# Above-knee artificial leg with a controlled knee

**Who and why**
- For the national health service's limb clinics, which buy by four-year tender.
- Adults who lost a leg above the knee need to walk, sit down and stand safely.
- We supply a complete right leg: socket, knee that adapts its resistance, shin, foot and shoe.

**Use**
- Wearer with load: 125 kg.
- Knee bends at least 100° and resists bending with 100 N·m over that range. It swings easily in walking.
- If power or signals fail, the wearer can still stand on it.
- Stays on without belts.
- 40 hours between charges, from the clinics' 5 V micro-USB chargers.
- Rain and sweat, -10 to 45 °C; no swimming.
- Strength to ISO 10328.

**Size and mass**
- 3.5 kg with shoe.
- Knee and shin at most 70 mm wide and 120 mm deep, to go under trousers.
- Reference wearer: knee axis 535 mm above the floor, 26.5 cm shoe. Clinics set other heights themselves.

**Must fit the clinics' modular stock**
- Pyramid 12 mm at the neck, 11 mm high, 14° flanks, on a dome of 25 mm radius; four M8 set screws.
- Tube 30 × 2 mm; socket thread M36 × 1.5.
- At least 5° of tilt each way at each adapter.

**Volume, price, maker**
- 4,000 a year. Only the socket is shaped to the wearer, from a plaster cast.
- Under €6,000 delivered; the tender is scored on price.
- The maker is a precision metalworking shop for mobility aids. It has no composite lay-up room, and tooling must pay back within one tender.

The designer's answer:

## What one step does to the leg

125 kg is 1,230 N. On the ball of the foot, 122 mm ahead of the tube, it bends ankle and shin with 1,230 × 0.122 = 150 N·m. At heel strike, 36 mm behind, it bends them the other way with 44 N·m. The adapters therefore face fatigue, besides the static loads of ISO 10328. Sitting down asks for 100 N·m at the knee.

## Where the resistance comes from

| Option | At 100 N·m | Verdict |
|---|---|---|
| Friction brake in the knee | Two faces at 18 mm radius, friction 0.4: 100 / (2 × 0.4 × 0.018) = 6.9 kN of clamping, reset every step | Needs a strong actuator; wear and water change it |
| Rotary vane damper on the axis | Vane 12 × 30 mm at 14 mm radius: 198 bar | Straight-edged seals at high pressure |
| Piston damper behind the axis | 127 bar on a 24 mm bore | Chosen: round, standard seals |

Beside the 43 mm knee head, a 32 mm cylinder would make 75 mm, over the limit. So the damper stands behind the pivot, between the frame's cheeks.

## Crank, bore and the deep bend

The upper damper pin sits 27 mm from the knee axis and 46° above the horizontal. Its arm is 17.5 mm with the leg straight, 27 at best, 17.2 at 100° and 7.7 at 120°; the stroke is 45.8 mm. Straight, 100 N·m needs 5.7 kN, or 127 bar on 452 mm². A 20 mm crank at the same angle would need about 166 bar, more than the cylinder's 160 bar rating.

A relief valve opens at 135 ± 3 bar. At its lowest setting the damper gives 104 N·m straight and 5.97 kN × 17.2 mm = 103 N·m at 100°; it falls below 100 past 101°. A 25 mm crank at 42° would be as strong with the leg straight, but would fall short past 93° and give 85 N·m at 100°. Starting that crank higher would help the deep bend and take from the straight leg, which has only 4 % to spare. The longer crank costs about 4 mm of stroke, in 1.5 mm less room at 120°, so the lower pin and the frame's foot sit 6 mm lower than the short one would need. The head is 3 mm taller, or the rod eye would strike its roof.

The cylinder is 7075 aluminium. Where oil reaches it, the bore's front wall is thinnest at the gland's seat, 2.75 mm, and sees 16 × 12.25 / 2.75 = 71 MPa. The rod displaces 3.6 cm³, which a sprung accumulator takes up with 1.3 cm³ in reserve. A spring under the piston brings the shin forward.

## Setting the oil on little current

A solenoid that draws 1 W uses 40 Wh between charges. Two small rotary spools, one for bending and one for straightening, stay where their gearmotors leave them. The 50° from swing to stance takes 50 / 1,200 = 42 ms at rated speed. With an assumed 5 N of seal drag at 3 mm radius a spool needs 0.015 N·m; the motor peaks at 0.06.

Hall sensors read both spools and the knee; strain gauges in the frame tell heel load from toe load. If supply or messages stop, a separate controller turns the bending valve to its stance setting from a supercapacitor.

## A pivot inside 70 mm

The head turns on two sealed needle bearings, on a hardened 12 mm axle. At 160 bar the damper pushes with 7.2 kN. Half of it, 10.7 mm from bearing middle to cheek middle, bends the axle with 39 N·m, or 228 MPa. PTFE washers take side loads. A polyurethane bumper stops the straight leg; the head's ears land on the frame at 120°. In a stumble the head's nose, 2 mm above the frame, lands on it 3.5° past straight. With 3 mm it would land at 5°, and the damper rod would strike the head first, at about 4.3°.

## Adapters, socket and foot

The pyramid's size is given, so steel and surface must carry it. At its narrowest, 13.7 mm square with an M8 thread, 150 N·m makes 150,000 / 397 = 378 MPa. I take 17-4PH hardened to H900, with a polished 3 mm root radius. The 30 × 2 tube sees 150,000 / 1,155 = 130 MPa; cutting it sets the height.

Carbon leaves would make a lighter, softer foot, but the maker cannot lay them up and the price is scored. Two steel springs do the work: a forged, tapered toe spring, split at the front, and a bent heel spring. The toe spring works hardest at the front edge of the pyramid's plate, 102 mm behind the ball: there it is 47 mm wide and 7.5 mm thick, and 1,230 N on the ball makes about 280 MPa. Push-off on the very tip, 62 mm further out, makes 280 × 164 / 102 = 450 MPa, and that sets the thickness. Just past the upper bend the spring is 7 mm thick; 5.7 mm would do for the ball, but the tip would load it with 658 MPa.

For the same reasons the socket is a drawn sheet, not a laminate. It holds by suction, with a one-way valve and a release button.

## Materials and processes

| Pieces | Material | Process, and what it asks |
|---|---|---|
| Frame | 7075 | Forged channel, then milled: an open back, grain along the shin |
| Head, cylinder, rod eye | 7075 | Milled; the cylinder's running bores are honed oversize to leave room for hard anodising |
| Receivers, axle, pins | Stainless 420 | Turned, milled where needed, hardened |
| Pyramids | Stainless 17-4PH | Turned, milled, hardened, root polished |
| Spools | Stainless 316 | Turned, ground, chromed; not magnetic beside the sensors |
| Toe spring, heel spring | 42CrMo4 | Forged; laser-cut and bent; both hardened, tempered and shot-peened |
| Front panel, servo case and lid | PC-ABS, PA6-GF30 | Injection moulded, with draft |
| Socket | PETG | Drawn over the plaster cast |
| Foot shell | Polyurethane foam | Moulded, with lips over the spring tips |

At 4,000 a year, forging dies and moulds are spread over 16,000 legs. Small metal pieces need no dies of their own, except the socket's cast anchor.

Bought: bearings, bushes, seals, balls, screws, gearmotors, couplings, magnets, cell and shoe.

## One cable across a moving joint

Cell and main board lie in a bay behind the front panel. The damper rocks by about 6°, so its four-wire cable hangs in a loop between a grommet in the frame and a potted spout on the servo lid. The panel's 2 mm foam gasket closes to 1.35 mm. A bent aluminium guard carries knocks past the servo unit into the cylinder.

## Building and servicing it

1. Fit valves, accumulator piston and rod to the cylinder; fill it under vacuum, close it, charge the accumulator and set the relief valve.
2. Add the servo unit. It lifts off later with the oil shut in.
3. Fit head and axle to the frame, then electronics and panel, then pin in the damper.
4. Bolt the foot together; cut, bond and clamp the tube.
5. Cast the socket's anchor into resin in the alignment jig, then align the leg.

For the cell, unpin the damper, swing it out and undo the panel's six screws from behind.

## Check against the brief

| Target | Verdict |
|---|---|
| 125 kg, ISO 10328 | Not shown: the standard's static proof and ultimate loads exceed the 1,230 N used here, and must be worked out for pyramids and springs. Then to be tested, above all pyramids, toe spring and heel spring in fatigue (the heel spring's bend sees 1,230 × 44 / 128 = 423 MPa at each heel strike) and the PETG socket in creep |
| Bend of 100° | Met: 120° |
| 100 N·m to 100° | Met: 104 N·m straight and 103 at 100°, with the bending valve shut and the relief valve at its lowest |
| Easy swing | To be tested |
| Standing after a power or signal fault | To be tested; a failed motor is not covered, the knee can only warn. That stays open: the bending valve needs a return to its stance setting that works without its motor, and the model has none yet. A life test must set how soon the motors are changed, and the wearer must learn to load a warning knee only when it is straight |
| No belts | Suction; to be tested on wearers |
| 40 h, 5 V micro-USB | 1.2 Ah × 3.7 V / 0.1 W = 44 h, but the 0.1 W is assumed: boards, sensors and valve moves must be added up; to be tested in the cold and with an aged cell. Charger: met, by a 5 V micro-USB socket on the main board |
| Rain, sweat, -10 to 45 °C | To be tested |
| 3.5 kg | Missed: estimated 4.1 kg, mostly for steel adapters and springs; the thick toe spring and the room for the long crank take 0.1 kg of it. Titanium adapters would save only 0.7 × (1 − 4.4 / 7.8) = 0.3 kg: would the clinics pay for them, and accept the rest? |
| 70 × 120 mm | Met: 59 over the axle caps, 101 from cap tab to guard with the damper swung back |
| Knee at 535 mm, other heights, shoe | Met: 73 + 22 + 215 + 22 + 203 = 535 mm, with the 215 mm tube cut to suit; 26.5 cm shoe |
| Modular stock | Met: 14° flanks, 11 mm high, drawn to a 12 mm neck (13.7 over the root radius, which ends below the set screws), 25 mm dome, four M8; tube 30 × 2; M36 × 1.5 |
| 5° of tilt | Met: 7° about one axis, with 0.2 mm left in the receiver's pocket; 5° about both at once, with 0.16 mm left |
| €6,000 | Not costed: parts, assembly and delivery must be priced; steel springs, drawn socket and small gearmotors serve it |
| Tooling payback | Not costed: dies and moulds need quotes, to set against 16,000 legs |

Three more weak spots. The steel foot gives less than a carbon one, and the thickness that the tip asks for makes the toe spring about 1.8 times as stiff as one of 5.7 mm. Push-off on the very tip still loads that spring much harder than the ball does, so the fatigue test must cover the tip too. And 3.5° past straight, with the head's nose on the frame, the damper rod clears the head by only about 0.3 mm, so tolerances and the give of head and frame must be added up, and a hard stumble needs a test.

For the clinics: no wearer should walk on this leg until its strength to ISO 10328 is shown, the crank, the toe spring and the stop past straight are tested, the motors' life is known and the bending valve can return without its motor.

design.py (build123d, millimetres) builds the pieces and their assembly, and ends with product, the parts list, where each made piece names the folder of its shop programs. Its other words: bodies: what moves as one, the first standing still; joins: how the copies of a body hold; joints: a tree, each at 0 in the pose drawn; after: joints that move first; holds_by: the pair that keeps a setting, or hand, or load; stops: copies that meet at the end of a range; loops: pins that close a linkage; springs: their two ends; order: each copy with the way it comes from, and how far; show: about six seconds of the product at work; stands: false if it is held, hung or bolted down; along: threaded on before the wire is fixed; carries: the load of its use; yearly: how many are made in a year; spec: the ratings, loads, sizes and flows of such a product; drives: what moves each axis; harnesses: wires and cables with their ends, holds and runs, cut to length; tolerances: datums, sizes and fits that matter, by piece. Part 1 of 4:

FILE: design.py
"""Right above-knee prosthetic leg: suction socket, single-axis knee with a servo-valve oil damper, pylon, foot and shoe."""

import math
from bisect import bisect
from functools import cache

from build123d import *

# x runs toward the inner side, y backward, z up. Turned outlines are (radius, z) from the lower end upward;
# a third number is the radius of the arc that ends there.

UP, DOWN = (Align.CENTER, Align.CENTER, Align.MIN), (Align.CENTER, Align.CENTER, Align.MAX)
SIDES = (-1, 1)
EDGE, LEAD_IN = 0.4, 0.5  # chamfers of turned ends, and of milled seats
DRAFT, DEEP_DRAFT, SHUT_OFF = 1, 0.6, 3  # of mouldings, of their long thin walls, and where cavity and core shut on each other


def polar(radius, angle):
    return radius * math.cos(math.radians(angle)), radius * math.sin(math.radians(angle))


def groove(radius, root, z, width):
    """A square groove in a turned outline, centred on z."""
    return [(radius, z - width / 2), (root, z - width / 2), (root, z + width / 2), (radius, z + width / 2)]


def chamfered(radius, z0, z1, *between, edge=EDGE):
    """A cylinder's outline with both ends broken; a negative edge serves a bore."""
    return [(radius - edge, z0), (radius, z0 + abs(edge)), *between, (radius, z1 - abs(edge)), (radius - edge, z1)]


# ---- Skeleton
KNEE_Z = 535  # knee axis
ANKLE_Z = 73  # base of the foot's dome
FLEXION, ALIGNMENT = 120, 7
WEARER = 1230  # newtons: 125 kg
CRANK, CRANK_ANGLE = 27, 46  # upper damper pin, behind and above the knee axis
UPPER_PIN = polar(CRANK, CRANK_ANGLE)
LOWER_PIN = (6, -176)  # the eye swings 2 above the head of the pyramid bolt


def damper_length(flexion):
    return math.dist(polar(CRANK, CRANK_ANGLE - flexion), LOWER_PIN)


DAMPER_L = damper_length(0)
STROKE = DAMPER_L - damper_length(FLEXION)
DAMPER_LEAN = math.degrees(math.asin((UPPER_PIN[0] - LOWER_PIN[0]) / DAMPER_L))

# ---- Modular pyramid interface: four flanks on a dome, four M8 set screws; z runs from the dome's base
DOME_R, DOME_D, DOME_RIM, DOME_LAND_R = 25, 36, 1.5, 11.5
DOME_CENTRE = DOME_RIM - math.sqrt(DOME_R**2 - (DOME_D / 2) ** 2)


def dome_z(radius):
    return DOME_CENTRE + math.sqrt(DOME_R**2 - radius**2)


PYRAMID_NECK, PYRAMID_H, PYRAMID_FLANK, PYRAMID_ROOT_R = 12, 11, 14, 3  # neck and root are polished to Ra 0.4 against fatigue
DOME_LAND = dome_z(DOME_LAND_R)
PYRAMID_TOP = DOME_LAND + PYRAMID_H
PYRAMID_W = PYRAMID_NECK + 2 * PYRAMID_H * math.tan(math.radians(PYRAMID_FLANK))
PILOT_D, PILOT_H, BOLT_D, BOLT_L = 14, 3, 8, 25
PILOT_R = PILOT_D / 2 - 0.02
DOWEL_D, DOWEL_L, DOWEL_Y, DOWEL_IN = 3, 8, -11, 5
DOME_OUT = [(DOME_D / 2, 0), (DOME_D / 2, DOME_RIM), (DOME_LAND_R, DOME_LAND, -DOME_R), (DOME_LAND_R, PYRAMID_TOP)]
PYRAMID_OUT = [(PILOT_R - EDGE, -PILOT_H), (PILOT_R, EDGE - PILOT_H), (PILOT_R, 0), *DOME_OUT]
SET_SCREW_D, SET_SCREW_L, SET_SCREW_PITCH, SET_SCREW_RISE = 8, 14, 1.25, 7.5
RECEIVER_R, RECEIVER_RIM, RECEIVER_BAND, SEAT_R, RECEIVER_BORE_R = 22.5, 3.5, 15, 17, 12  # the set screws, at 15 N m, stretch the rim under them with 400 MPa
POCKET_W, POCKET_R, POCKET_TOP = 26, 6.5, 19.5
RECEIVER_OUT = [(SEAT_R + 1, dome_z(SEAT_R)), (RECEIVER_R, RECEIVER_RIM), (RECEIVER_R, RECEIVER_BAND)]
RECEIVER_IN = [(SEAT_R, dome_z(SEAT_R)), (RECEIVER_BORE_R, dome_z(RECEIVER_BORE_R), -DOME_R)]

# ---- Pylon: modular tube 30 x 2, its two receivers and the clamp ring
PYLON_D, PYLON_WALL, TUBE_SEAT = 30, 2, 22
SLEEVE_R, SLEEVE_BORE_R = 17, PYLON_D / 2 + 0.05
ANKLE_L, ADAPTER_L, ADAPTER_TURN = 54, 59, -90  # the clamp's lug stands on the outer side
RING_D, RING_BORE, RING_H = 40, 33, 18
RING_SEAT_R = RING_BORE / 2 - 0.02
SLIT_W, SLIT_FROM, SLIT_END_D = 2, 37, 4
LUG_W, LUG_REACH, LUG_FILLET = 22, 5.5, 3.5
CLAMP_SCREW_D, CLAMP_SCREW_L, CLAMP_HEAD_ROOM, CLAMP_OFFSET = 5, 20, 9, 4  # the screw lies close to the bore
RING_SCREW_Y = RING_BORE / 2 + CLAMP_OFFSET


def tube_socket(length):
    return [*RECEIVER_IN, (RECEIVER_BORE_R, TUBE_SEAT), (SLEEVE_BORE_R, TUBE_SEAT), (SLEEVE_BORE_R, length - EDGE), (SLEEVE_BORE_R + EDGE, length)]


SLEEVE_OUT = [*RECEIVER_OUT, (SLEEVE_R, 25)]
ANKLE_OUT, ANKLE_IN = [*SLEEVE_OUT, (SLEEVE_R, ANKLE_L - 1), (SLEEVE_R - 1, ANKLE_L)], tube_socket(ANKLE_L)
ADAPTER_OUT = [*SLEEVE_OUT, (SLEEVE_R, ADAPTER_L - RING_H), (RING_SEAT_R, ADAPTER_L - RING_H), (RING_SEAT_R, ADAPTER_L - EDGE), (RING_SEAT_R - EDGE, ADAPTER_L)]
ADAPTER_IN = tube_socket(ADAPTER_L)

# ---- Knee frame, about the knee axis: a half-round front that runs into two flat cheeks; a forged channel, finished on the mill
FRAME_R, FRAME_TOP, FRAME_BOTTOM, FRONT_Y, FRAME_BACK = 27.5, 14, -203, -9, 44
FRAME_OUT = [(19, FRAME_BOTTOM), (FRAME_R, -162, -104), (FRAME_R, 6), (FRAME_R - 2, FRAME_TOP, -17)]
# y, z, corner radius; the cheeks clear the socket at full flexion and full tilt
FRAME_SIDE = [(-45, FRAME_BOTTOM, 0), (19, FRAME_BOTTOM, 0), (FRAME_BACK, -177, 35), (FRAME_BACK, -112, 140), (8.5, FRAME_TOP, 14), (-45, FRAME_TOP, 0)]
FORK_W, WEB_Y, FORK_BOTTOM, FORK_LEAD_IN = 45, -10.5, -158, 0.8  # open back
WELL_W, WELL_TOP, WELL_FLOOR, WELL_R = 34.4, -168, -194, 8.5
HUB_ROOM_Y, LEDGE_TOP, LEDGE_BOTTOM = -15, -17, -29.5
CHEEK_RECESS, CHEEK_RECESS_DEPTH = [(-3, -146, 7), (36, -146, 12), (36, -113, 90), (11.5, -23, 7), (-3, -23, 7)], 2.5
BAY_W, BAY_TOP, BAY_BOTTOM, BAY_FLOOR, BAY_CORNER, BAY_R = 33, -30, -150, -13, 15, 3.2
NECK_W, NECK_Z, NECK_FLOOR, BRIDGE_Z, BRIDGE_W = 14, -5, -18.5, -22.5, 8  # pocket above the bay, with a bridge for the top screw
TAIL_Z, TAIL_D = -168, 8  # well for the panel's lowest boss
CABLE_HOLE = (-10, -40.5)
GROMMET_D, GROMMET_HOLE, GROMMET_BORE, GROMMET_GROOVE, GROMMET_FLANGE, GROMMET_SEAT = 8, 5, 2.5, 1.5, 1.5, 10
BUMPER_R, BUMPER_BACK, BUMPER_CORNER, BUMPER_H, BUMPER_PROUD, BUMPER_ROOM = 21, -17, 3, 6, 2, 0.3  # about 55 N m a degree; the nose lands on the frame at 3.5 degrees, before the rod meets the head
BUMPER_SCREW_Y, BUMPER_FLOOR, BUMPER_HEAD_ROOM = -23, 2, 6.5
COVER_SCREW_D, COVER_HOLE, COVER_THREAD_L = 3, 3.4, 5.5  # ISO 7380 M3
AXLE_D, AXLE_TIP_D, AXLE_HEAD_D, AXLE_L, AXLE_FIT = 12, 10, 13, 53.1, 0.03  # stepped: only its last 4 are pressed, and its shoulder stops on the outer cheek
RACE_R = (AXLE_D - 0.004) / 2  # the middle of 12 h5, left as ground
CAP_D, CAP_H, CAP_SEAT_D, CAP_SEAT_X = 20, 3, 20.5, 26.5
SUNK_D, SUNK_L, SUNK_HEAD, SUNK_HOLE, AXLE_THREAD_L = 4, 10, 8.96, 4.5, 9  # ISO 10642 M4
AXLE_OUT = [*chamfered(AXLE_TIP_D / 2, -AXLE_L / 2, 0)[:2], (AXLE_TIP_D / 2, -FORK_W / 2), *chamfered(RACE_R, -FORK_W / 2, 0)[:2], (RACE_R, FORK_W / 2),
            *chamfered(AXLE_HEAD_D / 2, FORK_W / 2, AXLE_L / 2, edge=(AXLE_HEAD_D - AXLE_D) / 2)[1:]]
CAP_OUT = [(CAP_D / 2, 0), (CAP_D / 2, 1.5), (CAP_D / 2 - 3, CAP_H)]
CAP_IN = [(SUNK_HOLE / 2, 0), (SUNK_HOLE / 2, CAP_H - (SUNK_HEAD - SUNK_HOLE) / 2), (SUNK_HEAD / 2, CAP_H)]
THRUST_D, THRUST_BORE, THRUST_T, THRUST_SEAT_D, THRUST_SEAT_X = 21, 12.4, 1.5, 21.1, 20.9
NEEDLE_OD, NEEDLE_L, NEEDLE_D, NEEDLE_COUNT, NEEDLE_WALL, NEEDLE_SEAL_W, NEEDLE_FIT = 16, 14, 1.5, 22, 0.5, 2, 0.025  # HK1214-2RS in an R6 light-metal seat
NEEDLE_SHOULDER_X = THRUST_SEAT_X - 0.1 - NEEDLE_L

# ---- Knee head
HEAD_W, HEAD_TOP, HEAD_ROUND, NOSE_Y, NOSE_FILLET, HEAD_FILLET = 43, 33, 3, -11, 3.5, 4.5
NOSE_Z = FRAME_TOP + BUMPER_PROUD
HUB_R, HUB_BORE = 12.5, 15
KNEE_MAGNET = (14.9, 12.5, 13)  # magnetised across; it turns with the head, and the main board reads the direction of its field
EAR_R, EAR_X, EAR_STEP_R = 9, 18, 11
CLEVIS_W, CLEVIS_Y, CLEVIS_TOP, CLEVIS_R, ROOF_BACK = 16.4, 10.2, 29, 2.2, 19  # the roof completes the pyramid's seat
HEAD_BOLT_SEAT, HEAD_BOLT_ROOM = HEAD_TOP - 9, 13.5
HUB_PLUG_Z, HUB_PLUG_T = -10.3, 2
LEDGE_Y = polar(CRANK, CRANK_ANGLE - FLEXION)[0] - EAR_R  # the ears land here at full flexion

# ---- Front panel, badge and charging cap
PANEL_W, PANEL_L, PANEL_Z, PANEL_T, PANEL_PLAY = 45, 208, -91, 3, 0.05
GASKET_W, GASKET_T, GASKET_ROOM = 3.5, 2, 1.35  # soft closed-cell foam, stuck to the frame
GASKET_ROOM_TOP = NECK_Z + NECK_W / 2 + GASKET_W + 1
BADGE_W, BADGE_H, BADGE_Z = 29, 22, -42
FLAP_W, FLAP_H, FLAP_Z = 32, 26, -99
FLAP_STUDS, FLAP_STUD_D = [(side * 9, FLAP_Z + 9.5) for side in SIDES], 3  # the open cap hangs by them
TAB_W, TAB_L, TAB_T, NAIL_ROOM = 12, 3, 2.7, 4
INLAY_DEPTH, INLAY_T = 0.5, 1.2
INLAY_BACK, PANEL_RIM = GASKET_ROOM - INLAY_DEPTH, 1.6  # the wall steps back with each inlay; a rim at each end stands on the frame
PORT_W, PORT_H = 14, 9  # takes the overmould of a micro-USB plug
PANEL_SCREW_Y, PANEL_SCREW_L, PANEL_SCREW_SEAT = WEB_Y - 1, 20, 6  # six screws from behind draw panel and board onto the posts
PANEL_BOSS_D, INSERT_D, INSERT_L = 7, 3.5, 4

# ---- Electronics in the bay
BOARD_W, BOARD_L, BOARD_T, BOARD_Y, BOARD_Z, BOARD_R = 32, 88, 1.6, -25, -88, 2
FINGER_W = NECK_W - 2  # carries the knee-angle sensor up to the axis
POSTS = [(x, z) for z in (33, -31) for x in (-12.5, 12.5)]  # from the board's middle
BOARD_HOLES = [*POSTS, (0, BRIDGE_Z - BOARD_Z)]
PANEL_SCREWS = [*((x, BOARD_Z + z) for x, z in BOARD_HOLES), (0, TAIL_Z)]
POST_R, POST_HOLE_D = 3, 3.2
SMALL_SCREW_D, SMALL_HOLE, SMALL_THREAD_L = 2.5, 2.7, 6  # ISO 7380 M2.5
CELL_W, CELL_L, CELL_T, CELL_Z, PAD_T = 30, 52, 8, -87, 1
VIBRATOR_D, VIBRATOR_T, VIBRATOR_AT = 10, 3, (1, -122)
# A gauge on each wall of the bay, far from any clamp. Their sum is the shin's bending under the toe load, 80 microstrain at 100 N m; it is zeroed in each swing.
GAUGE_W, GAUGE_L, GAUGE_T, GAUGE_Y, GAUGE_Z = 9, 8, 0.6, -19.5, -130
SERVO_NETS = ["VBAT", "TO_SERVO", "FROM_SERVO", "GND"]  # the pins of each plug in turn
CELL_NETS, VIBRATOR_NETS, GAUGE_NETS = ["CELL", "NTC", "GND"], ["+3V3", "VIB_LOW"], ["+3V3", "OUTER", "GND", "+3V3", "INNER", "GND"]
MOTOR_NETS = [["FLEX_A", "FLEX_B"], ["EXT_A", "EXT_B"]]

# ---- Damper, along its axis from the lower pin
BORE_D, ROD_D, BORE_FLOOR, CYLINDER_TOP = 24, 10, 40, 121
COAT_ROOM = 0.04  # the running bores are honed so much over; hard anodising closes them by 0.05, and they are lapped to size
OIL_BAR = 160  # the relief valve is set to 135 +-3 bar, which is 6.1 kN: 103 N m or more from straight to 100 degrees; at 160 it passes a stumble's flow
GLAND_SEAT_D, GLAND_SEAT_Z = 24.5, 101.5  # wider than the bore, so that the piston's seal passes the scallop unsqueezed
LEAD_IN_ANGLE, BLEED_BOSS, BLEED_BOSS_H = 30, 0.9, 9
CYLINDER_W, CYLINDER_FRONT, CYLINDER_BACK, CYLINDER_ROUND = 32, -15, 19.5, 8
EYE_R, CHIN_Y, CHIN_Z = 8, -13, 7
BLOCK_BACK, BLOCK_BOTTOM, BLOCK_STEP, BLOCK_HEEL, DECK = 41, -EYE_R, 5, 20, 46
SPRING_WELL_D, SPRING_WELL_FLOOR = 20, 8
PIN_D, PIN_PLAY, BUSH_OD, BUSH_L, BUSH_FLANGE, BUSH_WALL = 8, 0.05, 10, 7.5, 15, 1
CLIP_GROOVE, CLIP_SLOT, CLIP_T, CLIP_ROOM, PIN_END = 7.6, 0.9, 0.8, 16, 2.4  # DIN 471
LOWER_CLIP_X = 22.5


def pin_outline(face):
    radius, middle = (PIN_D - PIN_PLAY) / 2, face + 0.1 + CLIP_SLOT / 2
    return chamfered(radius, -face - PIN_END, face + PIN_END, *groove(radius, CLIP_GROOVE / 2, -middle, CLIP_SLOT), *groove(radius, CLIP_GROOVE / 2, middle, CLIP_SLOT))


UPPER_PIN_OUT, LOWER_PIN_OUT = pin_outline(EAR_X), pin_outline(LOWER_CLIP_X)

# Oil ways: each chamber drains through its own valve into the accumulator and refills from it through a ball check
PORT_Z, PORT_D, FEED_D, DRAIN_D = 34.5, 4, 3.3, 3
EXPANDER_D, EXPANDER_L = 5, 5.5  # ball-type expander plugs close the drillings for good
PLUG, PLUG_SEAL, PLUG_SEAL_WEB = 6, (11, 6.7, 1), 8.25  # M6 plugs on bonded seals
VALVE_X, VALVE_Y, SPOOL_BORE, SPOOL_FLOOR = 7, 27, 6, 29
CHECK_Y, CHECK_BORE, CHECK_SEAT_X, CHECK_LIFT, BALL_D = 16, 5, 2.5, 1.2, 4
BALL_X = CHECK_SEAT_X + math.sqrt(BALL_D**2 - DRAIN_D**2) / 2
CHECK_PLUG_X, CHECK_PLUG_L, CHECK_THREAD_L, CHECK_PLUG_HEX, CHECK_PLUG_HEAD, CHECK_GUIDE_R = CYLINDER_W / 2 + PLUG_SEAL[2], 6, 6.5, 10, 3, 1.25
CHECK_GUIDE_END = BALL_X + BALL_D / 2 + CHECK_LIFT - CHECK_PLUG_X  # the plug's spigot guides the spring and stops the ball
CHECK_PLUG_OUT = [(CHECK_GUIDE_R - 0.3, CHECK_GUIDE_END), (CHECK_GUIDE_R, CHECK_GUIDE_END + 0.3), (CHECK_GUIDE_R, -CHECK_PLUG_L), (PLUG / 2 - 0.6, -CHECK_PLUG_L), (PLUG / 2, 0.6 - CHECK_PLUG_L),
                  *groove(PLUG / 2, 2.3, -0.75, 1.5)[:3], (6, 0), (6, CHECK_PLUG_HEAD - 0.6), (CHECK_PLUG_HEX / 2 - 0.1, CHECK_PLUG_HEAD)]
RELIEF_Z, RELIEF_SEAT_D, RELIEF_SEAT_Y = 40, 2, 13.5  # a sprung ball from the flexion chamber to the accumulator
RELIEF_BALL_Y = RELIEF_SEAT_Y + math.sqrt(BALL_D**2 - RELIEF_SEAT_D**2) / 2
# Its adjuster, from the block's back: 19 bar a turn and two turns either way, with the oil shut in
ADJUSTER_PITCH, ADJUSTER_NOSE, ADJUSTER_THREAD, ADJUSTER_END, ADJUSTER_SLOT = 0.5, -10.5, -4.5, 4, (1, 1.5)
ADJUSTER_R, ADJUSTER_ROOT, ADJUSTER_SEAL_Z, ADJUSTER_TAPPED, ADJUSTER_CORE = CHECK_BORE / 2 - 0.04, 1.7, -9, 6, 7
ADJUSTER_OUT = [*chamfered(ADJUSTER_R, ADJUSTER_NOSE, 0, edge=0.1)[:2], *groove(ADJUSTER_R, ADJUSTER_ROOT, ADJUSTER_SEAL_Z, 1.4), (ADJUSTER_R, ADJUSTER_THREAD - 0.5), (PLUG / 2, ADJUSTER_THREAD),
                *chamfered(PLUG / 2, 0, ADJUSTER_END)[2:]]
FILL_Z, FILL_SCREW_L = 24, 6  # the filling port, in the inner flank
TRANSFER, TRANSFER_D, TRANSFER_STEP = (9, 15.5), 4.3, 76
SCALLOP_D, SCALLOP_W, SCALLOP_Z, SCALLOP_AT = 16, 2.5, 102, (4.5, 7.7)
ACCUMULATOR_Y, ACCUMULATOR_D, ACCUMULATOR_TOP, ACCUMULATOR_OIL = 22.5, 20, 27, 4
END_CAP_THREAD, END_CAP_H, END_CAP_FLOOR, SPRING_ROOM_R, VENT_D, VENT_X = 22, 5, -4, 7.25, 2.5, 4
END_CAP_BOSS_R, END_CAP_BOTTOM = 9, -6
END_CAP_OUT = [*chamfered(END_CAP_BOSS_R, END_CAP_BOTTOM, 0, edge=1)[:2], (END_CAP_BOSS_R, 0), *chamfered(END_CAP_THREAD / 2, 0, END_CAP_H, edge=0.6)]
END_CAP_IN = [(0, END_CAP_FLOOR), (SPRING_ROOM_R, END_CAP_FLOOR), (SPRING_ROOM_R, END_CAP_H)]
CUP_H, CUP_CROWN, CUP_SEAL_Z, CUP_R, CUP_ROOT = 10, 3, 7, ACCUMULATOR_D / 2 - 0.04, 8.8
CUP_OUT = chamfered(CUP_R, 0, CUP_H, *groove(CUP_R, CUP_ROOT, CUP_SEAL_Z, 2))
CUP_IN = [(SPRING_ROOM_R, 0), (SPRING_ROOM_R, CUP_H - CUP_CROWN), (0, CUP_H - CUP_CROWN)]

# Piston, rod and eye
PISTON_H, PISTON_R, PISTON_SEAL_Z, SEAL_ROOT, PISTON_SEAL_W = 11, BORE_D / 2 - 0.07, 8.3, 9.55, 2.2  # ISO 7425-1 groove
GUIDE_RING_Z, GUIDE_RING_W, GUIDE_RING_ROOT = 3.6, 4, 10.5
PISTON_Z = BORE_FLOOR + 4.5 + STROKE
ROD_THREAD, ROD_PITCH, ROD_STUD, PISTON_SPANNER_X, PISTON_SPANNER_D = 6, 0.75, 9, 5, 2
ROD_SHOULDER_R, ROD_NECK_R, ROD_NECK_L, ROD_NECK_ROUND, ROD_FLATS, ROD_FLATS_L = 4.7, 2.45, 2, 0.5, 9, 3.5  # at 160 bar each shoulder bears 180 MPa; the flats stay above the wiper
SPIGOT_R, SPIGOT_H = 7.3, 3  # centres the extension spring
PISTON_OUT = [*chamfered(SPIGOT_R, -SPIGOT_H, 0, edge=0.8)[:2], (SPIGOT_R, 0),
              *chamfered(PISTON_R, 0, PISTON_H, *groove(PISTON_R, GUIDE_RING_ROOT, GUIDE_RING_Z, GUIDE_RING_W + 0.2), *groove(PISTON_R, SEAL_ROOT, PISTON_SEAL_Z, PISTON_SEAL_W))]
ROD_EYE_R, ROD_EYE_W, ROD_EYE_SHANK, ROD_EYE_L = 7.5, 14, 10, 20  # the shank clears the head over the bumper's whole travel
ROD_L = round(DAMPER_L - ROD_EYE_L - PISTON_Z - PISTON_H)
ROD_Z = DAMPER_L - ROD_EYE_L - ROD_L
ROD_END = [(ROD_THREAD / 2 - 0.6, -ROD_STUD), (ROD_THREAD / 2, 0.6 - ROD_STUD), *groove(ROD_THREAD / 2, ROD_NECK_R, -ROD_NECK_L / 2, ROD_NECK_L)[:3], (ROD_SHOULDER_R, 0), (ROD_D / 2 - 0.025, 1)]  # f8 once plated
ROD_OUT = [*ROD_END, *((r, ROD_L - z) for r, z in reversed(ROD_END))]

# Gland, from the cylinder's top face: bronze guide, U-cup, wiper
GLAND_THREAD, GLAND_THREAD_L, GLAND_L, GLAND_FLANGE_R, GLAND_FLANGE_H, GLAND_SEAL_Z = 26, 7.5, 16, 14.5, 3, -12.5
GLAND_R, SEAL_OD, SEAL_H, SEAL_ROOM, GUIDE_L, WIPER_H = GLAND_SEAT_D / 2 - 0.03, 16, 4, 5, 7, 3
SPANNER_D, SPANNER_X, SPANNER_DEPTH = 3, 11, 2.5
GUIDE_OD, GLAND_BORE = 17, ROD_D + 0.3
SEAL_Z = GUIDE_L + SEAL_ROOM - GLAND_L
GLAND_OUT = [(GLAND_R - EDGE, -GLAND_L), (GLAND_R, EDGE - GLAND_L), *groove(GLAND_R, GLAND_SEAT_D / 2 - 1.2, GLAND_SEAL_Z, 2), (GLAND_R, -GLAND_THREAD_L - 1), (GLAND_THREAD / 2, -GLAND_THREAD_L),
             *groove(GLAND_THREAD / 2, 12.2, -1, 2)[:3], (GLAND_FLANGE_R, 0), (GLAND_FLANGE_R, GLAND_FLANGE_H - EDGE), (GLAND_FLANGE_R - EDGE, GLAND_FLANGE_H)]
GLAND_IN = [(GUIDE_OD / 2, -GLAND_L), (GUIDE_OD / 2, GUIDE_L - GLAND_L), (SEAL_OD / 2, GUIDE_L - GLAND_L), (SEAL_OD / 2, SEAL_Z), (GLAND_BORE / 2, SEAL_Z),
            (GLAND_BORE / 2, GLAND_FLANGE_H - WIPER_H), (SEAL_OD / 2, GLAND_FLANGE_H - WIPER_H), (SEAL_OD / 2, GLAND_FLANGE_H)]
GUIDE_OUT = chamfered(GUIDE_OD / 2 + 0.02, 0, GUIDE_L, edge=0.3)

# Valve spools, from the deck
SPOOL_R, SPOOL_L, SPOOL_SEAL_Z, SPOOL_ROOT = SPOOL_BORE / 2 - 0.02, 16, -4.6, 2.12  # 0.02 of play once plated
SPOOL_COLLAR_R, SPOOL_COLLAR_H, COLLAR_ROOM_D, COLLAR_ROOM_H = 5, 1.3, 10.5, 1.5  # the oil lifts the collar against the retainer
STOP_R, STOP_H, STOP_FLAT = 3.75, 1.5, 1.6  # this flat meets a tooth of the retainer at both ends of the travel
SPOOL_MAGNET = (8, 3, 2.5)  # magnetised across
COUPLING_D, COUPLING_HUB_L, COUPLING_DISC_L, COUPLING_TONGUE, COUPLING_END_PLAY, COUPLING_SCREW_D = 8, 3, 4.4, (2, 1.7), 0.3, 2  # Oldham: the motor may stand 0.5 off the spool's axis
COUPLING_Z = STOP_H + SPOOL_MAGNET[2]
SPOOL_STEM_R, SPOOL_TOP = 1.48, COUPLING_Z + COUPLING_HUB_L - 0.1
COUPLING_TOP = COUPLING_Z + 2 * COUPLING_HUB_L + COUPLING_DISC_L + COUPLING_END_PLAY
WINDOW_D, WINDOW_DROP = 2.5, 0.75  # the windows meet the lower part of the port, and leave it at 64 degrees
WINDOW_Z = PORT_Z - DECK - WINDOW_DROP
NOTCH_W, NOTCH_FLOOR, NOTCH_LAG = 0.4, 2, 22  # from there a tapering notch meters the oil: 0.24 mm2 at the stance setting, and 4 % less for each degree
BALANCE_Z = PORT_Z - DECK + 2  # a groove leads the port's pressure round to the far side, so that the spool floats
LEAK_Z, LEAK_HOLE_D, LEAK_WAY_D = -7, 0.8, 2  # a drained groove keeps that pressure off the O-ring
FEED_END, LEAK_END = WINDOW_Z + 1, LEAK_Z + LEAK_HOLE_D
SPOOL_OUT = [(SPOOL_R - EDGE, -SPOOL_L), (SPOOL_R, EDGE - SPOOL_L), *groove(SPOOL_R, SPOOL_ROOT, BALANCE_Z, 1.2), *groove(SPOOL_R, SPOOL_ROOT, LEAK_Z, 1), *groove(SPOOL_R, SPOOL_ROOT, SPOOL_SEAL_Z, 1.4),
             *groove(SPOOL_R, 2.7, -SPOOL_COLLAR_H - 0.5, 1)[:3], (SPOOL_COLLAR_R, -SPOOL_COLLAR_H), (SPOOL_COLLAR_R, 0), (STOP_R, 0), (STOP_R, STOP_H), (SPOOL_STEM_R, STOP_H),
             *chamfered(SPOOL_STEM_R, 0, SPOOL_TOP, edge=0.3)[2:]]
VALVE_TRAVEL, STANCE_SETTING, SWING_SETTING = 112, 90, 40  # from open to shut; the flexion valve stands at its stance setting
RETAINER_T, RETAINER_SCREWS = 1, [(side * 11, 35) for side in SIDES]

# Servo unit: two N20 gearmotors and their board in a sealed case, which lifts off the deck with the oil left shut in
MOTOR_W, MOTOR_T, MOTOR_GEARS, MOTOR_CAN, MOTOR_TAG, MOTOR_TAG_X = 12, 10, 9, 15, 3, 4
MOTOR_BOSS_D, MOTOR_SCREW_D, MOTOR_SCREW_X, MOTOR_FACE_T = 4, 1.6, 4.5, 1.5
SHAFT_D, SHAFT_FLAT, SHAFT_L = 3, 1, 10
MOTOR_Z = DECK + COUPLING_TOP - COUPLING_HUB_L + 0.1 + SHAFT_L
MOTOR_PLATE_T, SHELF_T, SHELF_BOSS_R, SHELF_BOSS_H, SHELF_SCREW_Y, MOTOR_HEAD_ROOM = 1.5, 2, 2.4, 4.6, 23.9, 3.6
CASE_FRONT, CASE_BACK, CASE_TOP, CASE_WALL, CASE_PLAY = CYLINDER_BACK + 0.2, 40, 90, 1.7, 0.25
CASE_GASKET_T, CASE_GAP = 1.5, 1  # closed-cell foam, under the case and under its lid
ROOM_W = CYLINDER_W - 2 * CASE_WALL
CASE_SCREW, CASE_EAR_X, CASE_EAR_H = (10, 70), 18, 12
LID_TOP, LID_ROUND, LID_WALL, LID_EAR_T, LID_BOSS_R, LID_SCREW_X, LID_SCREW_Y = 100, 9, 1.5, 3, 2.4, 18.5, 28.5
LID_SCREWS, LID_PILOT = [(side * LID_SCREW_X, LID_SCREW_Y) for side in SIDES], (1.7, 7)
ELBOW_AT, ELBOW_R, ELBOW_D, ELBOW_NECK, CABLE_D = (-19, 18.7, 96.7), 5.5, 5.4, 4, 2.5  # the cable leaves the lid forward, between the cylinder and the cheek
SERVO_BOARD_W, SERVO_BOARD_L, SERVO_BOARD_T, SERVO_BOARD_Y, SERVO_BOARD_Z, GUIDE_RIB, BOARD_NOTCH = 28, 40, 1, 32.6, 69, 1.1, 2
GUIDE_RIB_T, GUIDE_SLOT, GUIDE_TOP, BOARD_SEAT = 1.45, SERVO_BOARD_T + 0.2, 75, SERVO_BOARD_Z - SERVO_BOARD_L / 2 + BOARD_NOTCH

# Guard: a channel that stands on the block's back and butts on the cylinder above the lid, so that knocks pass round the servo unit
GUARD_T, GUARD_GAP, GUARD_PLAY, GUARD_FLANGE, GUARD_CORNER, GUARD_NUT_ROOM = 1.5, BLOCK_BACK - CASE_BACK, 0.3, 11, 4, 16
GUARD_ROOF, GUARD_ROUND, GUARD_FLANGE_TOP = LID_TOP + GUARD_GAP, LID_ROUND + GUARD_GAP, CASE_TOP - 2
GUARD_SCREWS = [(side * 11, 27) for side in SIDES]
GUARD_HOLES = [*((x, z, COVER_HOLE) for x, z in GUARD_SCREWS), (0, RELIEF_Z, GUARD_NUT_ROOM)]

# ---- Socket connector: M36 x 1.5 threaded receiver in a three-pronged anchor with a split collar
CONNECTOR_THREAD, CONNECTOR_PITCH, CONNECTOR_BODY, CONNECTOR_L = 36, 1.5, 21, 31
CONNECTOR_SHOULDER_R, CONNECTOR_BORE_R = 20, 14
CONNECTOR_OUT = [*RECEIVER_OUT, (CONNECTOR_SHOULDER_R, CONNECTOR_BODY), *groove(CONNECTOR_THREAD / 2, 17, CONNECTOR_BODY + 1.25, 2.5)[1:], (CONNECTOR_THREAD / 2, CONNECTOR_L - 1), (CONNECTOR_THREAD / 2 - 1, CONNECTOR_L)]
CONNECTOR_IN = [*RECEIVER_IN, (RECEIVER_BORE_R, POCKET_TOP - 1), (CONNECTOR_BORE_R, POCKET_TOP - 1), (CONNECTOR_BORE_R, CONNECTOR_L)]
ANCHOR_Z, COLLAR_D, COLLAR_H, ANCHOR_TURN = HEAD_TOP + CONNECTOR_BODY + 1, 45, 10, 145
# The prongs rise from the collar and follow the inside of the socket, buried in resin: angle round the collar and slope of each
PRONGS, PRONG_W, PRONG_T, PRONG_L, PRONG_KNEE, PRONG_BEND_R = [(35, 70), (148, 22), (210, 25)], 16, 4, 18, 16, 3
PRONG_ROOT_R, PRONG_GAP_R = 5, 1  # blends from the prongs' flanks into the collar, small between the two close ones
PRONG_ROOTS = [(PRONG_ROOT_R, PRONG_ROOT_R), (PRONG_ROOT_R, PRONG_GAP_R), (PRONG_GAP_R, PRONG_ROOT_R)]
MOUTH_R, MOUTH_H = COLLAR_D / 2 - PRONG_T, 5  # the bore widens to the prongs without a step
PRONG_HOLE, PRONG_HOLE_AT = 6, 11  # the resin keys through it
ANCHOR_SCREW_Y = CONNECTOR_THREAD / 2 + CLAMP_OFFSET

# ---- Socket, above the knee axis: an even wall over the plaster model of the limb. The model's rows: z, outer side, inner side, front, back, fullness
SOCKET_ROWS = [(70, -16, 20, -26, 9, 2.2), (73, -29, 43, -44, 17, 2.3), (79, -38, 54, -55, 19, 2.1), (89, -45, 63, -64, 21, 2.1), (104, -51, 70, -71, 29, 2.1), (133, -58, 76, -75, 47, 2.2),
               (173, -62, 79, -78, 64, 2.2), (213, -66, 82, -81, 73, 2.2),
               (253, -72, 85, -84, 78, 2.3), (293, -78, 88, -87, 81, 2.4), (348, -82, 92, -91, 85, 2.4)]  # the brim's middle lies 3 ahead of the knee axis
SOCKET_WALL = 4
# The brim rolls outward, so that its edge is off the skin: high over the hip, low at the groin and in front, and with a broad seat for the ischium.
# Rows at even angles from the inner side toward the back: height at which the flare starts, its radius, and how far it turns outward
BRIM = [(259, 14, 70), (253, 20, 80), (259, 18, 75), (300, 15, 65), (325, 15, 62), (300, 15, 65), (260, 15, 68), (256, 15, 68)]
BRIM_FROM, BRIM_SPARE, MODEL_TOP, MODEL_DRAFT, MODEL_RINGS, RING_POINTS = 228, 6, 358, 5, 44, 32
# The anchor's collar is lowered through an opening in the floor, and pushed back under its rim
FLOOR_OPENING, FLOOR_OPENING_R, ANCHOR_SLIDE = [(-27, -39), (25, -39), (25, 14), (-27, 14)], 15, 9
CUP_BOTTOM, BED_CUP_R, BED_NECK_R = (9, -24, 85), 100, 20  # the resin bed is hollowed to the end of the limb

# ---- Suction valve, outward from its flat on the socket
VALVE_AT, VALVE_WAY, PAD_D, PAD_DEPTH = (23, -69, 97), (0.15, -1, -0.45), 32, 9.5
PAD_RAMP = 16  # inside, the resin runs out gently round the valve's seat
VALVE_D, VALVE_THREAD, VALVE_L, VALVE_FLANGE, VALVE_TOP = 28, 20, 9, 1.5, 8.5
FLUTES, FLUTE_D, FLUTE_DEPTH = 12, 4, 0.8  # a grip for the fingers
AIR_WAYS, AIR_WAY_FLOOR = 3, 1.5  # like flutes in the well lead the air past the button
VALVE_HOLE_D, VALVE_BORE_R, VALVE_SEAL_ROOT, VALVE_SEAL_Z = 26, 11, 9.8, -1
VALVE_WELL_R, VALVE_WEB, EXHAUST_D, EXHAUST_R = 7, (-5.5, -3), 1.5, 5.1
GRIP_FLUTES = [polar((VALVE_D + FLUTE_D) / 2 - FLUTE_DEPTH, 360 * k / FLUTES) for k in range(FLUTES)]
AIR_FLUTES = [polar(VALVE_WELL_R - FLUTE_D / 2 + FLUTE_DEPTH, 360 * k / AIR_WAYS) for k in range(AIR_WAYS)]
GLUE_LINE = 0.1
VALVE_SEAT_OUT = [(VALVE_HOLE_D / 2 - GLUE_LINE, -VALVE_L), (VALVE_HOLE_D / 2 - GLUE_LINE, GLUE_LINE), (15, GLUE_LINE), (15, VALVE_FLANGE)]
VALVE_SEAT_IN = [(VALVE_THREAD / 2, -VALVE_L), (VALVE_THREAD / 2, -3.5), (VALVE_BORE_R, -3.5), (VALVE_BORE_R, VALVE_FLANGE - EDGE), (VALVE_BORE_R + EDGE, VALVE_FLANGE)]
VALVE_OUT = [(VALVE_THREAD / 2 - 0.6, -VALVE_L), (VALVE_THREAD / 2, 0.6 - VALVE_L), *groove(VALVE_THREAD / 2, 9.3, -4, 1.6)[:3], (VALVE_BORE_R - 0.1, -3.2), *groove(VALVE_BORE_R - 0.1, VALVE_SEAL_ROOT, VALVE_SEAL_Z, 2),
             (VALVE_BORE_R - 0.1, VALVE_FLANGE), (VALVE_D / 2, VALVE_FLANGE), (VALVE_D / 2, VALVE_TOP - 2), (VALVE_D / 2 - 2, VALVE_TOP, -2)]
VENT_BORE = 4.5
VALVE_IN = [(VALVE_WELL_R, -VALVE_L), *groove(VALVE_WELL_R, VENT_BORE / 2, sum(VALVE_WEB) / 2, VALVE_WEB[1] - VALVE_WEB[0]), (VALVE_WELL_R, VALVE_TOP)]
DISC_D, DISC_T, STEM_R, STEM_THREAD, RELEASE = 13.4, 0.5, 1.9, 3, 2
BUTTON_R, BUTTON_Z, BUTTON_TOP = VALVE_WELL_R - 0.07, 4.5, VALVE_TOP + RELEASE
BUTTON_SLEEVE_R, BUTTON_NOTCH = 3.25, (1.5, 0.8)
STEM_SHOULDER = VALVE_WEB[1] + DISC_T + RELEASE
STEM_TOP = STEM_SHOULDER + 1 + 2 * STEM_THREAD
BUTTON_THREAD_END = STEM_TOP + 0.8
BUTTON_OUT = [(BUTTON_SLEEVE_R, STEM_SHOULDER), (BUTTON_SLEEVE_R, BUTTON_Z), (BUTTON_R, BUTTON_Z), (BUTTON_R, BUTTON_TOP - 2.5), (BUTTON_R - 2.5, BUTTON_TOP, -2.5)]
POPPET_R, POPPET_SEAT = 4, VALVE_WEB[0] - 1.3
STEM_LAND = [(STEM_R, VALVE_WEB[0] + 0.2), (VENT_BORE / 2 - 0.05, VALVE_WEB[0] + 0.2), (VENT_BORE / 2 - 0.05, VALVE_WEB[0] + 0.8), (STEM_R, VALVE_WEB[0] + 1.6)]  # centres the shut poppet
POPPET_OUT = [(POPPET_R, -VALVE_L), (POPPET_R, POPPET_SEAT), (STEM_R, POPPET_SEAT), *STEM_LAND, (STEM_R, STEM_SHOULDER), *groove(STEM_THREAD / 2, 1.15, STEM_SHOULDER + 0.5, 1)[1:],
              (STEM_THREAD / 2, STEM_TOP - 0.3), (STEM_THREAD / 2 - 0.3, STEM_TOP)]

# ---- Coil springs: wire, outside diameter, active coils, free length, fitted length
BALL_NEST = 1.4  # from a ball's centre to the end of its spring
VALVE_SPRING = (0.6, 8, 3, 13, BUTTON_Z - VALVE_WEB[1] - DISC_T)  # 5.6 N
CHECK_SPRING = (0.3, 3.4, 7, 6.8, CHECK_PLUG_X - CHECK_PLUG_L - BALL_X - BALL_NEST)
RELIEF_SPRING = (0.9, 4.7, 10, 17.4, BLOCK_BACK + ADJUSTER_NOSE - RELIEF_BALL_Y - BALL_NEST)  # 43 N on the seat of 2
EXTENSION_SPRING = (1.8, 19, 13.5, 110, ROD_Z - PISTON_H - SPRING_WELL_FLOOR)  # with the accumulator, 1 N m holds the knee straight and 2.7 N m swing the shin forward
ACCUMULATOR_SPRING = (1.6, 14, 8, 44.5, ACCUMULATOR_TOP - ACCUMULATOR_OIL - CUP_CROWN - BLOCK_BOTTOM - END_CAP_FLOOR)  # 1.5 to 2.9 bar refill a chamber in a fast swing

INSOLE, SHELL_SOLE_T, SHELL_PLAY, SHELL_TOP, SHELL_SLOPE = 20, 5, 0.3, 72, 8
SHELL_FLOOR = INSOLE + SHELL_SOLE_T
PLATE_W, PLATE_FRONT, PLATE_BACK, PLATE_R, PLATE_T, PLATE_HOLLOW = 38, -20, 31, 9, 8, (22, 6)
FOOT_BOLT_D, FOOT_BOLT_L, FOOT_BOLT_HOLE, FOOT_BOLT_WAY, FOOT_BOLTS = 6, 16, 6.4, 11, [(side * 9.5, 23) for side in SIDES]
# The toe spring is thickest ahead of the plate, tapers from there to its tip, over which the wearer pushes off, and stays thick round the end of its split.
SPRING_TOP, ROOT_T, TOE_T, BALL_Y, TOE_TIP, FORGE_DRAFT = ANKLE_Z - PLATE_T, 6, 3, -122, -184, 5
INSTEP_T, FOREFOOT_T = 8.8, 5.7  # at the corners of its upper and its lower bend
TOE_SPRING_OVER = [(50, SPRING_TOP), (-35.4, SPRING_TOP, 52), (-101, SHELL_FLOOR + FOREFOOT_T, 125), (TOE_TIP, SHELL_FLOOR + TOE_T)]  # y, z, radius
TOE_SPRING_UNDER = [(50, SPRING_TOP - ROOT_T), (0, SPRING_TOP - ROOT_T, 100), (-36.6, SPRING_TOP - INSTEP_T, 48), (-100, SHELL_FLOOR, 70), (-210, SHELL_FLOOR)]
TOE_SPRING_HALF = [(26.5, 35, 14), (27, -30, 300), (24, -100, 300), (24, TOE_TIP, 18)]  # x, y, radius, at the level of the floor
SPLIT_W, SPLIT_END, SPLIT_END_D = 3, -105, 5
HEEL_W, HEEL_T, HEEL_BOW, HEEL_BEND_R, HEEL_TIP, HEEL_TIP_R, HEEL_Y = 48, 4, -10, 10, 46, 18, 36
HEEL_LOCK, TOE_LOCK, ROOF_SLOPE, SHELL_MOUTH = 4, 6, 20, -70  # the shell's lips over the tips of the springs, and the roof of its hollow

# ---- Sneaker. Its last is a fair skin over ribs that rise from the insole to the collar, from the heel round to the toe.
# Each rib is a curve with five poles: y, z, and its reach toward the outer and the inner side.
LAST_RIBS = [
    [(53, INSOLE, 0, 0), (67, 34, 0, 0), (70, 62, 0, 0), (48, 79, 0, 0), (45, 96, 0, 0)],
    [(45, INSOLE, 21, 21), (56, 34, 28, 28), (58, 59, 28, 28), (43, 76, 21, 20), (39, 94, 17, 16)],
    [(22, INSOLE, 32, 31), (27, 34, 41, 40), (28, 54, 41, 40), (25, 72, 34, 32), (22, 88, 29, 27)],
    [(-22, INSOLE, 37, 31), (-18, 34, 46, 39), (-12, 54, 46, 39), (-3, 72, 40, 35), (1, 89, 36, 31)],
    [(-80, INSOLE, 47, 35), (-80, 36, 56, 41), (-60, 56, 46, 38), (-36, 78, 44, 35), (-20, 98, 40, 32)],
    [(-140, INSOLE, 52, 48), (-146, 40, 64, 61), (-110, 56, 44, 38), (-74, 72, 42, 32), (-36, 105, 36, 28)],
    [(-184, INSOLE, 41, 45), (-198, 46, 50, 58), (-146, 59, 33, 33), (-110, 67, 33, 25), (-44, 110, 25, 19)],
    [(-207, INSOLE, 21, 26), (-228, 50, 25, 32), (-165, 59, 17, 18), (-128, 64, 17, 13), (-47, 112, 12, 10)],
    [(-213, INSOLE, 0, 0), (-235, 51, 0, 0), (-170, 59, 0, 0), (-133, 63, 0, 0), (-48, 113, 0, 0)],
]
LAST_RINGS, LAST_POINTS, LAST_TOP = 16, 64, 140
SHOE_WALL, LEATHER_T, STRAP_T, OUTSOLE_T, COLLAR_ROLL_R = 2.5, 1.2, 3, 3.5, 4.5

# The midsole, from the heel round to the toe: y, reach toward the outer and the inner side, height of its top line, and how far its tread tucks under
SOLE_ROWS = [(71, 0, 0, 35, 8), (59, 29, 29, 37, 6), (26, 44, 43, 37, 5), (-24, 47, 41, 30, 7), (-80, 54, 43, 26, 8), (-140, 59, 56, 23, 6), (-190, 47, 53, 25, 7), (-216, 25, 31, 28, 8),
             (-223, 0, 0, 29, 8)]
SOLE_WALL = [(0, 1, 0), (0.12, 0.5, 0), (0.28, 0.12, 0), (0.44, 0, 0), (0.58, 0, 0.6), (0.68, 0, 1.8), (0.8, 0, 1.4), (0.92, 0, 2.2), (1, 0, 4.5), (1.04, 0, 9)]  # part of the height, part of the tuck, inset
TREAD_LINE = [(80, 15), (42, 0, 80), (-14, 0, 40), (-52, 7, 110), (-92, 0, 40), (-163, 0, 220), (-232, 20)]  # y, z, radius: bevelled heel, arch and toe spring
FLEX_GROOVES, FLEX_GROOVE = (22, 4, -108, -126, -144), (4, 2)
THROAT = [(-21, -153, 10), (11, -153, 10), (25, -25), (-35, -25)]
TONGUE_W, TONGUE_AT, TONGUE_L, TONGUE_R, TONGUE_T, TONGUE_RISE = 70, (-3, -48, 114), 36, 17, 5, 0.1
STRAPS, STRAP_LEAN, STRAP_DROP = [((-71, 101), 29, 30), ((-102, 84), 20, -47), ((-130, 70), 19, -44)], 28, 19  # middle on the instep, width, x of the free end
VAMP_WINDOW = [(-36, -158), (-17, -168, 9), (9, -168, 9), (23, -150), (19, -196), (3, -192, 6), (-16, -202)]
TOE_WINDOWS = [[(-26, -199), (-44, -191), (-23, -217), (-15, -209)], [(34, -186), (49, -179), (38, -205), (27, -203)]]
QUARTER_WINDOWS = [[(44, 80), (22, 58, 30), (-8, 47), (-30, 87), (4, 75, 40)], [(-8, 39), (-42, 34, 30), (-88, 70), (-50, 90)], [(-54, 33), (-84, 35, 30), (-147, 57), (-100, 69)],
                   [(-100, 29), (-176, 31), (-163, 50)]]  # y, z
TOE_BUMPER = (24, 24)  # half width and height of the outsole's turned-up tip


# ---- Sketches and features that many pieces share
def half_section(outside, inside=(), plane=Plane.XZ):
    """Half the section of a turned piece, from its outer and inner outlines."""
    bottom, top = outside[0][1], outside[-1][1]
    inside = [*([] if inside and inside[0][1] == bottom else [(0, bottom)]), *inside, *([] if inside and inside[-1][1] == top else [(0, top)])]
    with BuildSketch(plane) as sketch:
        with BuildLine():
            for outline in (outside, inside, (inside[0], outside[0]), (inside[-1], outside[-1][:2])):
                for a, b in zip(outline, outline[1:]):
                    if len(b) == 3:
                        RadiusArc(a[:2], b[:2], b[2])
                    elif math.dist(a[:2], b) > 1e-6:
                        Line(a[:2], b)
        make_face()
    return sketch.sketch


def rounded_polygon(corners, plane=Plane.XY, radius=0):
    """A polygon of (u, v, corner radius), or of (u, v) with one radius."""
    with BuildSketch(plane) as sketch:
        with BuildLine():
            Polyline(*[corner[:2] for corner in corners], close=True)
        make_face()
        for u, v, r in [(*corner, radius)[:3] for corner in corners]:
            if r:
                fillet(sketch.vertices().sort_by_distance((u, v, 0))[0], r)
    return sketch.sketch


def turned(outside, inside=()):
    with BuildPart() as piece:
        revolve(half_section(outside, inside), Axis.Z)
    return piece.part


def tube(outside_d, inside_d, length):
    with BuildPart() as piece:
        Cylinder(outside_d / 2, length, align=UP)
        if inside_d:
            Hole(inside_d / 2)
    return piece.part


def drafted(plan, start, end, draft=DEEP_DRAFT):
    """A plan drawn from one height to another; it narrows on the way, or widens with a negative draft."""
    with BuildPart() as piece:
        for face in (Pos(0, 0, start) * plan).faces():
            extrude(face if face.normal_at().Z * (end - start) > 0 else -face, abs(end - start), taper=draft)
    return piece.part


def hexagon(across):
    with BuildSketch() as plan:
        RegularPolygon(across / 2, 6, major_radius=False)
    return plan.sketch


def along(point, way):
    """A place at a point, with z along a way."""
    return Location(Plane(origin=point, z_dir=way))


def front(y):
    """The plane at y as seen from the front: its coordinates are x and z, and it faces forward."""
    return Plane.XZ.offset(-y)


def bore(point, way, d, depth):
    """Cuts a hole in the piece that is being built."""
    with Locations(along(point, way)):
        Cylinder(d / 2, depth, align=UP, mode=Mode.SUBTRACT)


def lead_in(point, way, d):
    """Chamfers the mouth of a hole in the piece that is being built."""
    with Locations(along(point, way)):
        Cone(d / 2 + LEAD_IN, d / 2 - LEAD_IN, 2 * LEAD_IN, align=UP, mode=Mode.SUBTRACT)


# ---- Sculpted bodies
def even(rows, count):
    """Rows at even steps, on curves that pass through the given ones and never overshoot them."""
    steps = [math.hypot(b[0] - a[0], max(abs(v - u) for u, v in zip(a[1:5], b[1:5]))) for a, b in zip(rows, rows[1:])]
    rates = [[(v - u) / h for u, v in zip(a, b)] for a, b, h in zip(rows, rows[1:], steps)]
    slopes = [rates[0], *([2 * p * q / (p + q) if p * q > 0 else 0 for p, q in zip(a, b)] for a, b in zip(rates, rates[1:])), rates[-1]]
    out = []
    for i in range(count):
        s, k = i * sum(steps) / (count - 1), 0
        while k < len(steps) - 1 and s > steps[k]:
            s, k = s - steps[k], k + 1
        t, h = s / steps[k], steps[k]
        out.append([(1 + 2 * t) * (1 - t) ** 2 * a + t * (1 - t) ** 2 * h * p + t * t * (3 - 2 * t) * b + t * t * (t - 1) * h * q for a, b, p, q in zip(rows[k], rows[k + 1], slopes[k], slopes[k + 1])])
    return out


def closed_curve(points):
    return Wire([Edge.make_spline(list(points), periodic=True, parameters=list(range(len(points) + 1)))])


def stood_off(rings, lift):
    """Rings of points on a skin, moved out along its normals."""
    moved = []
    for i, ring in enumerate(rings):
        below, above = rings[max(i - 1, 0)], rings[min(i + 1, len(rings) - 1)]
        moved.append([point + (ring[(k + 1) % len(ring)] - ring[k - 1]).cross(above[k] - below[k]).normalized() * lift for k, point in enumerate(ring)])
    return moved


def capped(rings, top):
    """A smooth solid through rings, of which the first is flat; it runs on straight to a flat top."""
    curves, top = [closed_curve(ring) for ring in rings], closed_curve(top)
    return Solid(Shell([Face(curves[0]), *Shell.make_loft(curves).faces(), *Shell.make_loft([curves[-1], top], True).faces(), Face(top)]))


# ---- Places that several pieces share
SET_SCREW_TIPS = [Rot(0, 0, turn) * Pos(PYRAMID_NECK / 2 + SET_SCREW_RISE * math.tan(math.radians(PYRAMID_FLANK)), 0, DOME_LAND + SET_SCREW_RISE) * Rot(0, 90 + PYRAMID_FLANK, 0) for turn in (0, 90, 180, 270)]
ANCHOR_PLACE = Pos(0, 0, ANCHOR_Z) * Rot(0, 0, ANCHOR_TURN)
VALVE_PLACE = along(VALVE_AT, VALVE_WAY)
SHELL_RIM = Pos(0, 0, SHELL_TOP) * Rot(-SHELL_SLOPE, 0, 0)


def prong_place(angle, slope):
    """The knee of a prong's underside, with x along the prong and z through it."""
    return Rot(0, 0, angle) * Pos(COLLAR_D / 2, 0, PRONG_KNEE) * Rot(0, -slope, 0)


PRONG_HOLES = [prong_place(*prong) * Pos(PRONG_HOLE_AT, 0, 0) for prong in PRONGS]


# ---- Socket and suction valve
def row_point(row, k):
    """The k-th of the points that go round a row of the socket."""
    z, x0, x1, y0, y1, fullness = row
    u, v = polar(1, 360 * k / RING_POINTS)
    reach = (abs(u) ** fullness + abs(v) ** fullness) ** (-1 / fullness)
    return Vector((x0 + x1 + (x1 - x0) * u * reach) / 2, (y0 + y1 + (y1 - y0) * v * reach) / 2, z)


def brim_row(k):
    """The brim's sizes at the k-th point, on a smooth closed curve through its rows."""
    i, t = divmod(k * len(BRIM) / RING_POINTS, 1)
    near = [BRIM[(int(i) + j) % len(BRIM)] for j in (-1, 0, 1, 2)]
    return [b + t * (c - a + t * (2 * a - 5 * b + 4 * c - d + t * (3 * (b - c) + d - a))) / 2 for a, b, c, d in zip(*near)]


def brim_section(k, rows):
    """Points up the model and round its flare; the last but one lies on the trim line."""
    start, radius, turn = brim_row(k)
    out, up = Vector(*polar(1, 360 * k / RING_POINTS)), Vector(0, 0, 1)

    def inside(z):
        i = bisect(rows, z, key=lambda row: row[0])
        low, high = row_point(rows[i - 1], k), row_point(rows[i], k)
        return low + (high - low) * ((z - low.Z) / (high.Z - low.Z))

    def slanted(angle):
        return out * polar(1, angle)[0] - up * polar(1, angle)[1]

    lean = up.get_angle(inside(start) - inside(start - 1))
    centre = inside(start) + slanted(lean) * radius
    flare = [centre - slanted(lean + (turn - lean) * part) * radius for part in (0, 1 / 3, 2 / 3, 1)]
    return [*(inside(BRIM_FROM + (start - BRIM_FROM) * part) for part in (0.1, 0.35, 0.58, 0.77, 0.91)), *flare, flare[-1] + slanted(turn - 90) * BRIM_SPARE]


@cache
def model_rings():
    """Rings of points on the plaster model, from its end to beyond the brim."""
    rows = even(SOCKET_ROWS, 120)
    low = [[row_point(row, k) for k in range(RING_POINTS)] for row in even(SOCKET_ROWS, 36) if row[0] < BRIM_FROM - 3]
    return low + [list(ring) for ring in zip(*(brim_section(k, rows) for k in range(RING_POINTS)))]


@cache
def limb_model(lift=0):
    """The plaster model with the flat for the valve, or the solid that stands off it by lift."""
    parts = [t - 0.1 * math.sin(2 * math.pi * t) for t in (i / MODEL_RINGS for i in range(MODEL_RINGS + 1))]  # closer at the floor and the brim
    rings = list(zip(*(Edge.make_spline(list(line)).positions(parts) for line in zip(*model_rings()))))
    lifted = [[point - Vector(0, 0, lift) for point in rings[0]], *stood_off(rings, lift)[1:]]
    spread = math.tan(math.radians(MODEL_DRAFT))
    with BuildPart() as model:
        add(capped(lifted, [point + Vector(*polar(spread, 360 * k / RING_POINTS), 1) * (MODEL_TOP - lift - point.Z) for k, point in enumerate(lifted[-1])]))
        split(bisect_by=Plane(VALVE_PLACE).offset(lift - SOCKET_WALL), keep=Keep.BOTTOM)
    return model.part


def brim_plan():
    points = [Vector(point.X, point.Y) for point in model_rings()[-2]]
    return Face(closed_curve(points[RING_POINTS // 2:] + points[:RING_POINTS // 2]))


def floor_opening():
    return rounded_polygon(FLOOR_OPENING, Plane.XY.offset(ANCHOR_Z), FLOOR_OPENING_R)


@cache
def make_socket():
    with BuildPart() as socket:
        add(limb_model(SOCKET_WALL))
        extrude(brim_plan(), MODEL_TOP, dir=(0, 0, 1), mode=Mode.INTERSECT)
        add(limb_model(), mode=Mode.SUBTRACT)
        extrude(floor_opening(), COLLAR_D, mode=Mode.SUBTRACT)
        with Locations(VALVE_PLACE):
            Cylinder(VALVE_HOLE_D / 2, 2 * PAD_DEPTH, mode=Mode.SUBTRACT)
    return socket.part


def make_anchor_bed():
    """Resin that buries the prongs, bonds them to the socket's wall and seals its floor."""
    with BuildPart() as limb:
        with Locations(CUP_BOTTOM):
            add(turned([(0, 0), (BED_CUP_R, BED_CUP_R, -BED_CUP_R), (2 * BED_CUP_R, MODEL_TOP)]))
        with Locations(VALVE_PLACE):
            Cone(PAD_D / 2, PAD_D / 2 + PAD_RAMP, PAD_DEPTH, align=DOWN, mode=Mode.SUBTRACT)
            Cylinder(VALVE_HOLE_D / 2, BED_CUP_R)  # a dummy keeps the valve's way open
    with BuildPart() as plug:
        extrude(floor_opening(), CUP_BOTTOM[2] - ANCHOR_Z)
        add(limb_model(SOCKET_WALL), mode=Mode.INTERSECT)
    with BuildPart() as neck:
        with Locations((0, 0, ANCHOR_Z + COLLAR_H)):
            Cylinder(BED_NECK_R, COLLAR_H, align=UP)
        add(limb_model(SOCKET_WALL), mode=Mode.SUBTRACT)
    with BuildPart() as bed:
        add(limb_model())
        add(plug.part)
        add(neck.part)
        add(limb.part, mode=Mode.SUBTRACT)
        add(ANCHOR_PLACE * make_socket_anchor(), mode=Mode.SUBTRACT)
    return bed.part


def make_valve_seat():
    return turned(VALVE_SEAT_OUT, VALVE_SEAT_IN)


def make_valve_body():
    with BuildPart() as valve:
        revolve(half_section(VALVE_OUT, VALVE_IN), Axis.Z)
        with PolarLocations(EXHAUST_R, 4):
            Hole(EXHAUST_D / 2)
        for x, y in GRIP_FLUTES:
            bore((x, y, VALVE_FLANGE), (0, 0, 1), FLUTE_D, VALVE_TOP)
        for x, y in AIR_FLUTES:
            bore((x, y, AIR_WAY_FLOOR), (0, 0, 1), FLUTE_D, VALVE_TOP)
    return valve.part


def make_release_button():
    with BuildPart() as button:
        revolve(half_section(BUTTON_OUT), Axis.Z)
        bore((0, 0, STEM_SHOULDER), (0, 0, 1), STEM_THREAD, BUTTON_THREAD_END - STEM_SHOULDER)
        with Locations((0, 0, STEM_SHOULDER)):
            Box(2 * BUTTON_R, *BUTTON_NOTCH, align=UP, mode=Mode.SUBTRACT)  # lets air in under the sleeve when the button is down
    return button.part


def make_poppet():
    return turned(POPPET_OUT)


def make_exhaust_disc():
    return tube(DISC_D, VENT_BORE, DISC_T)
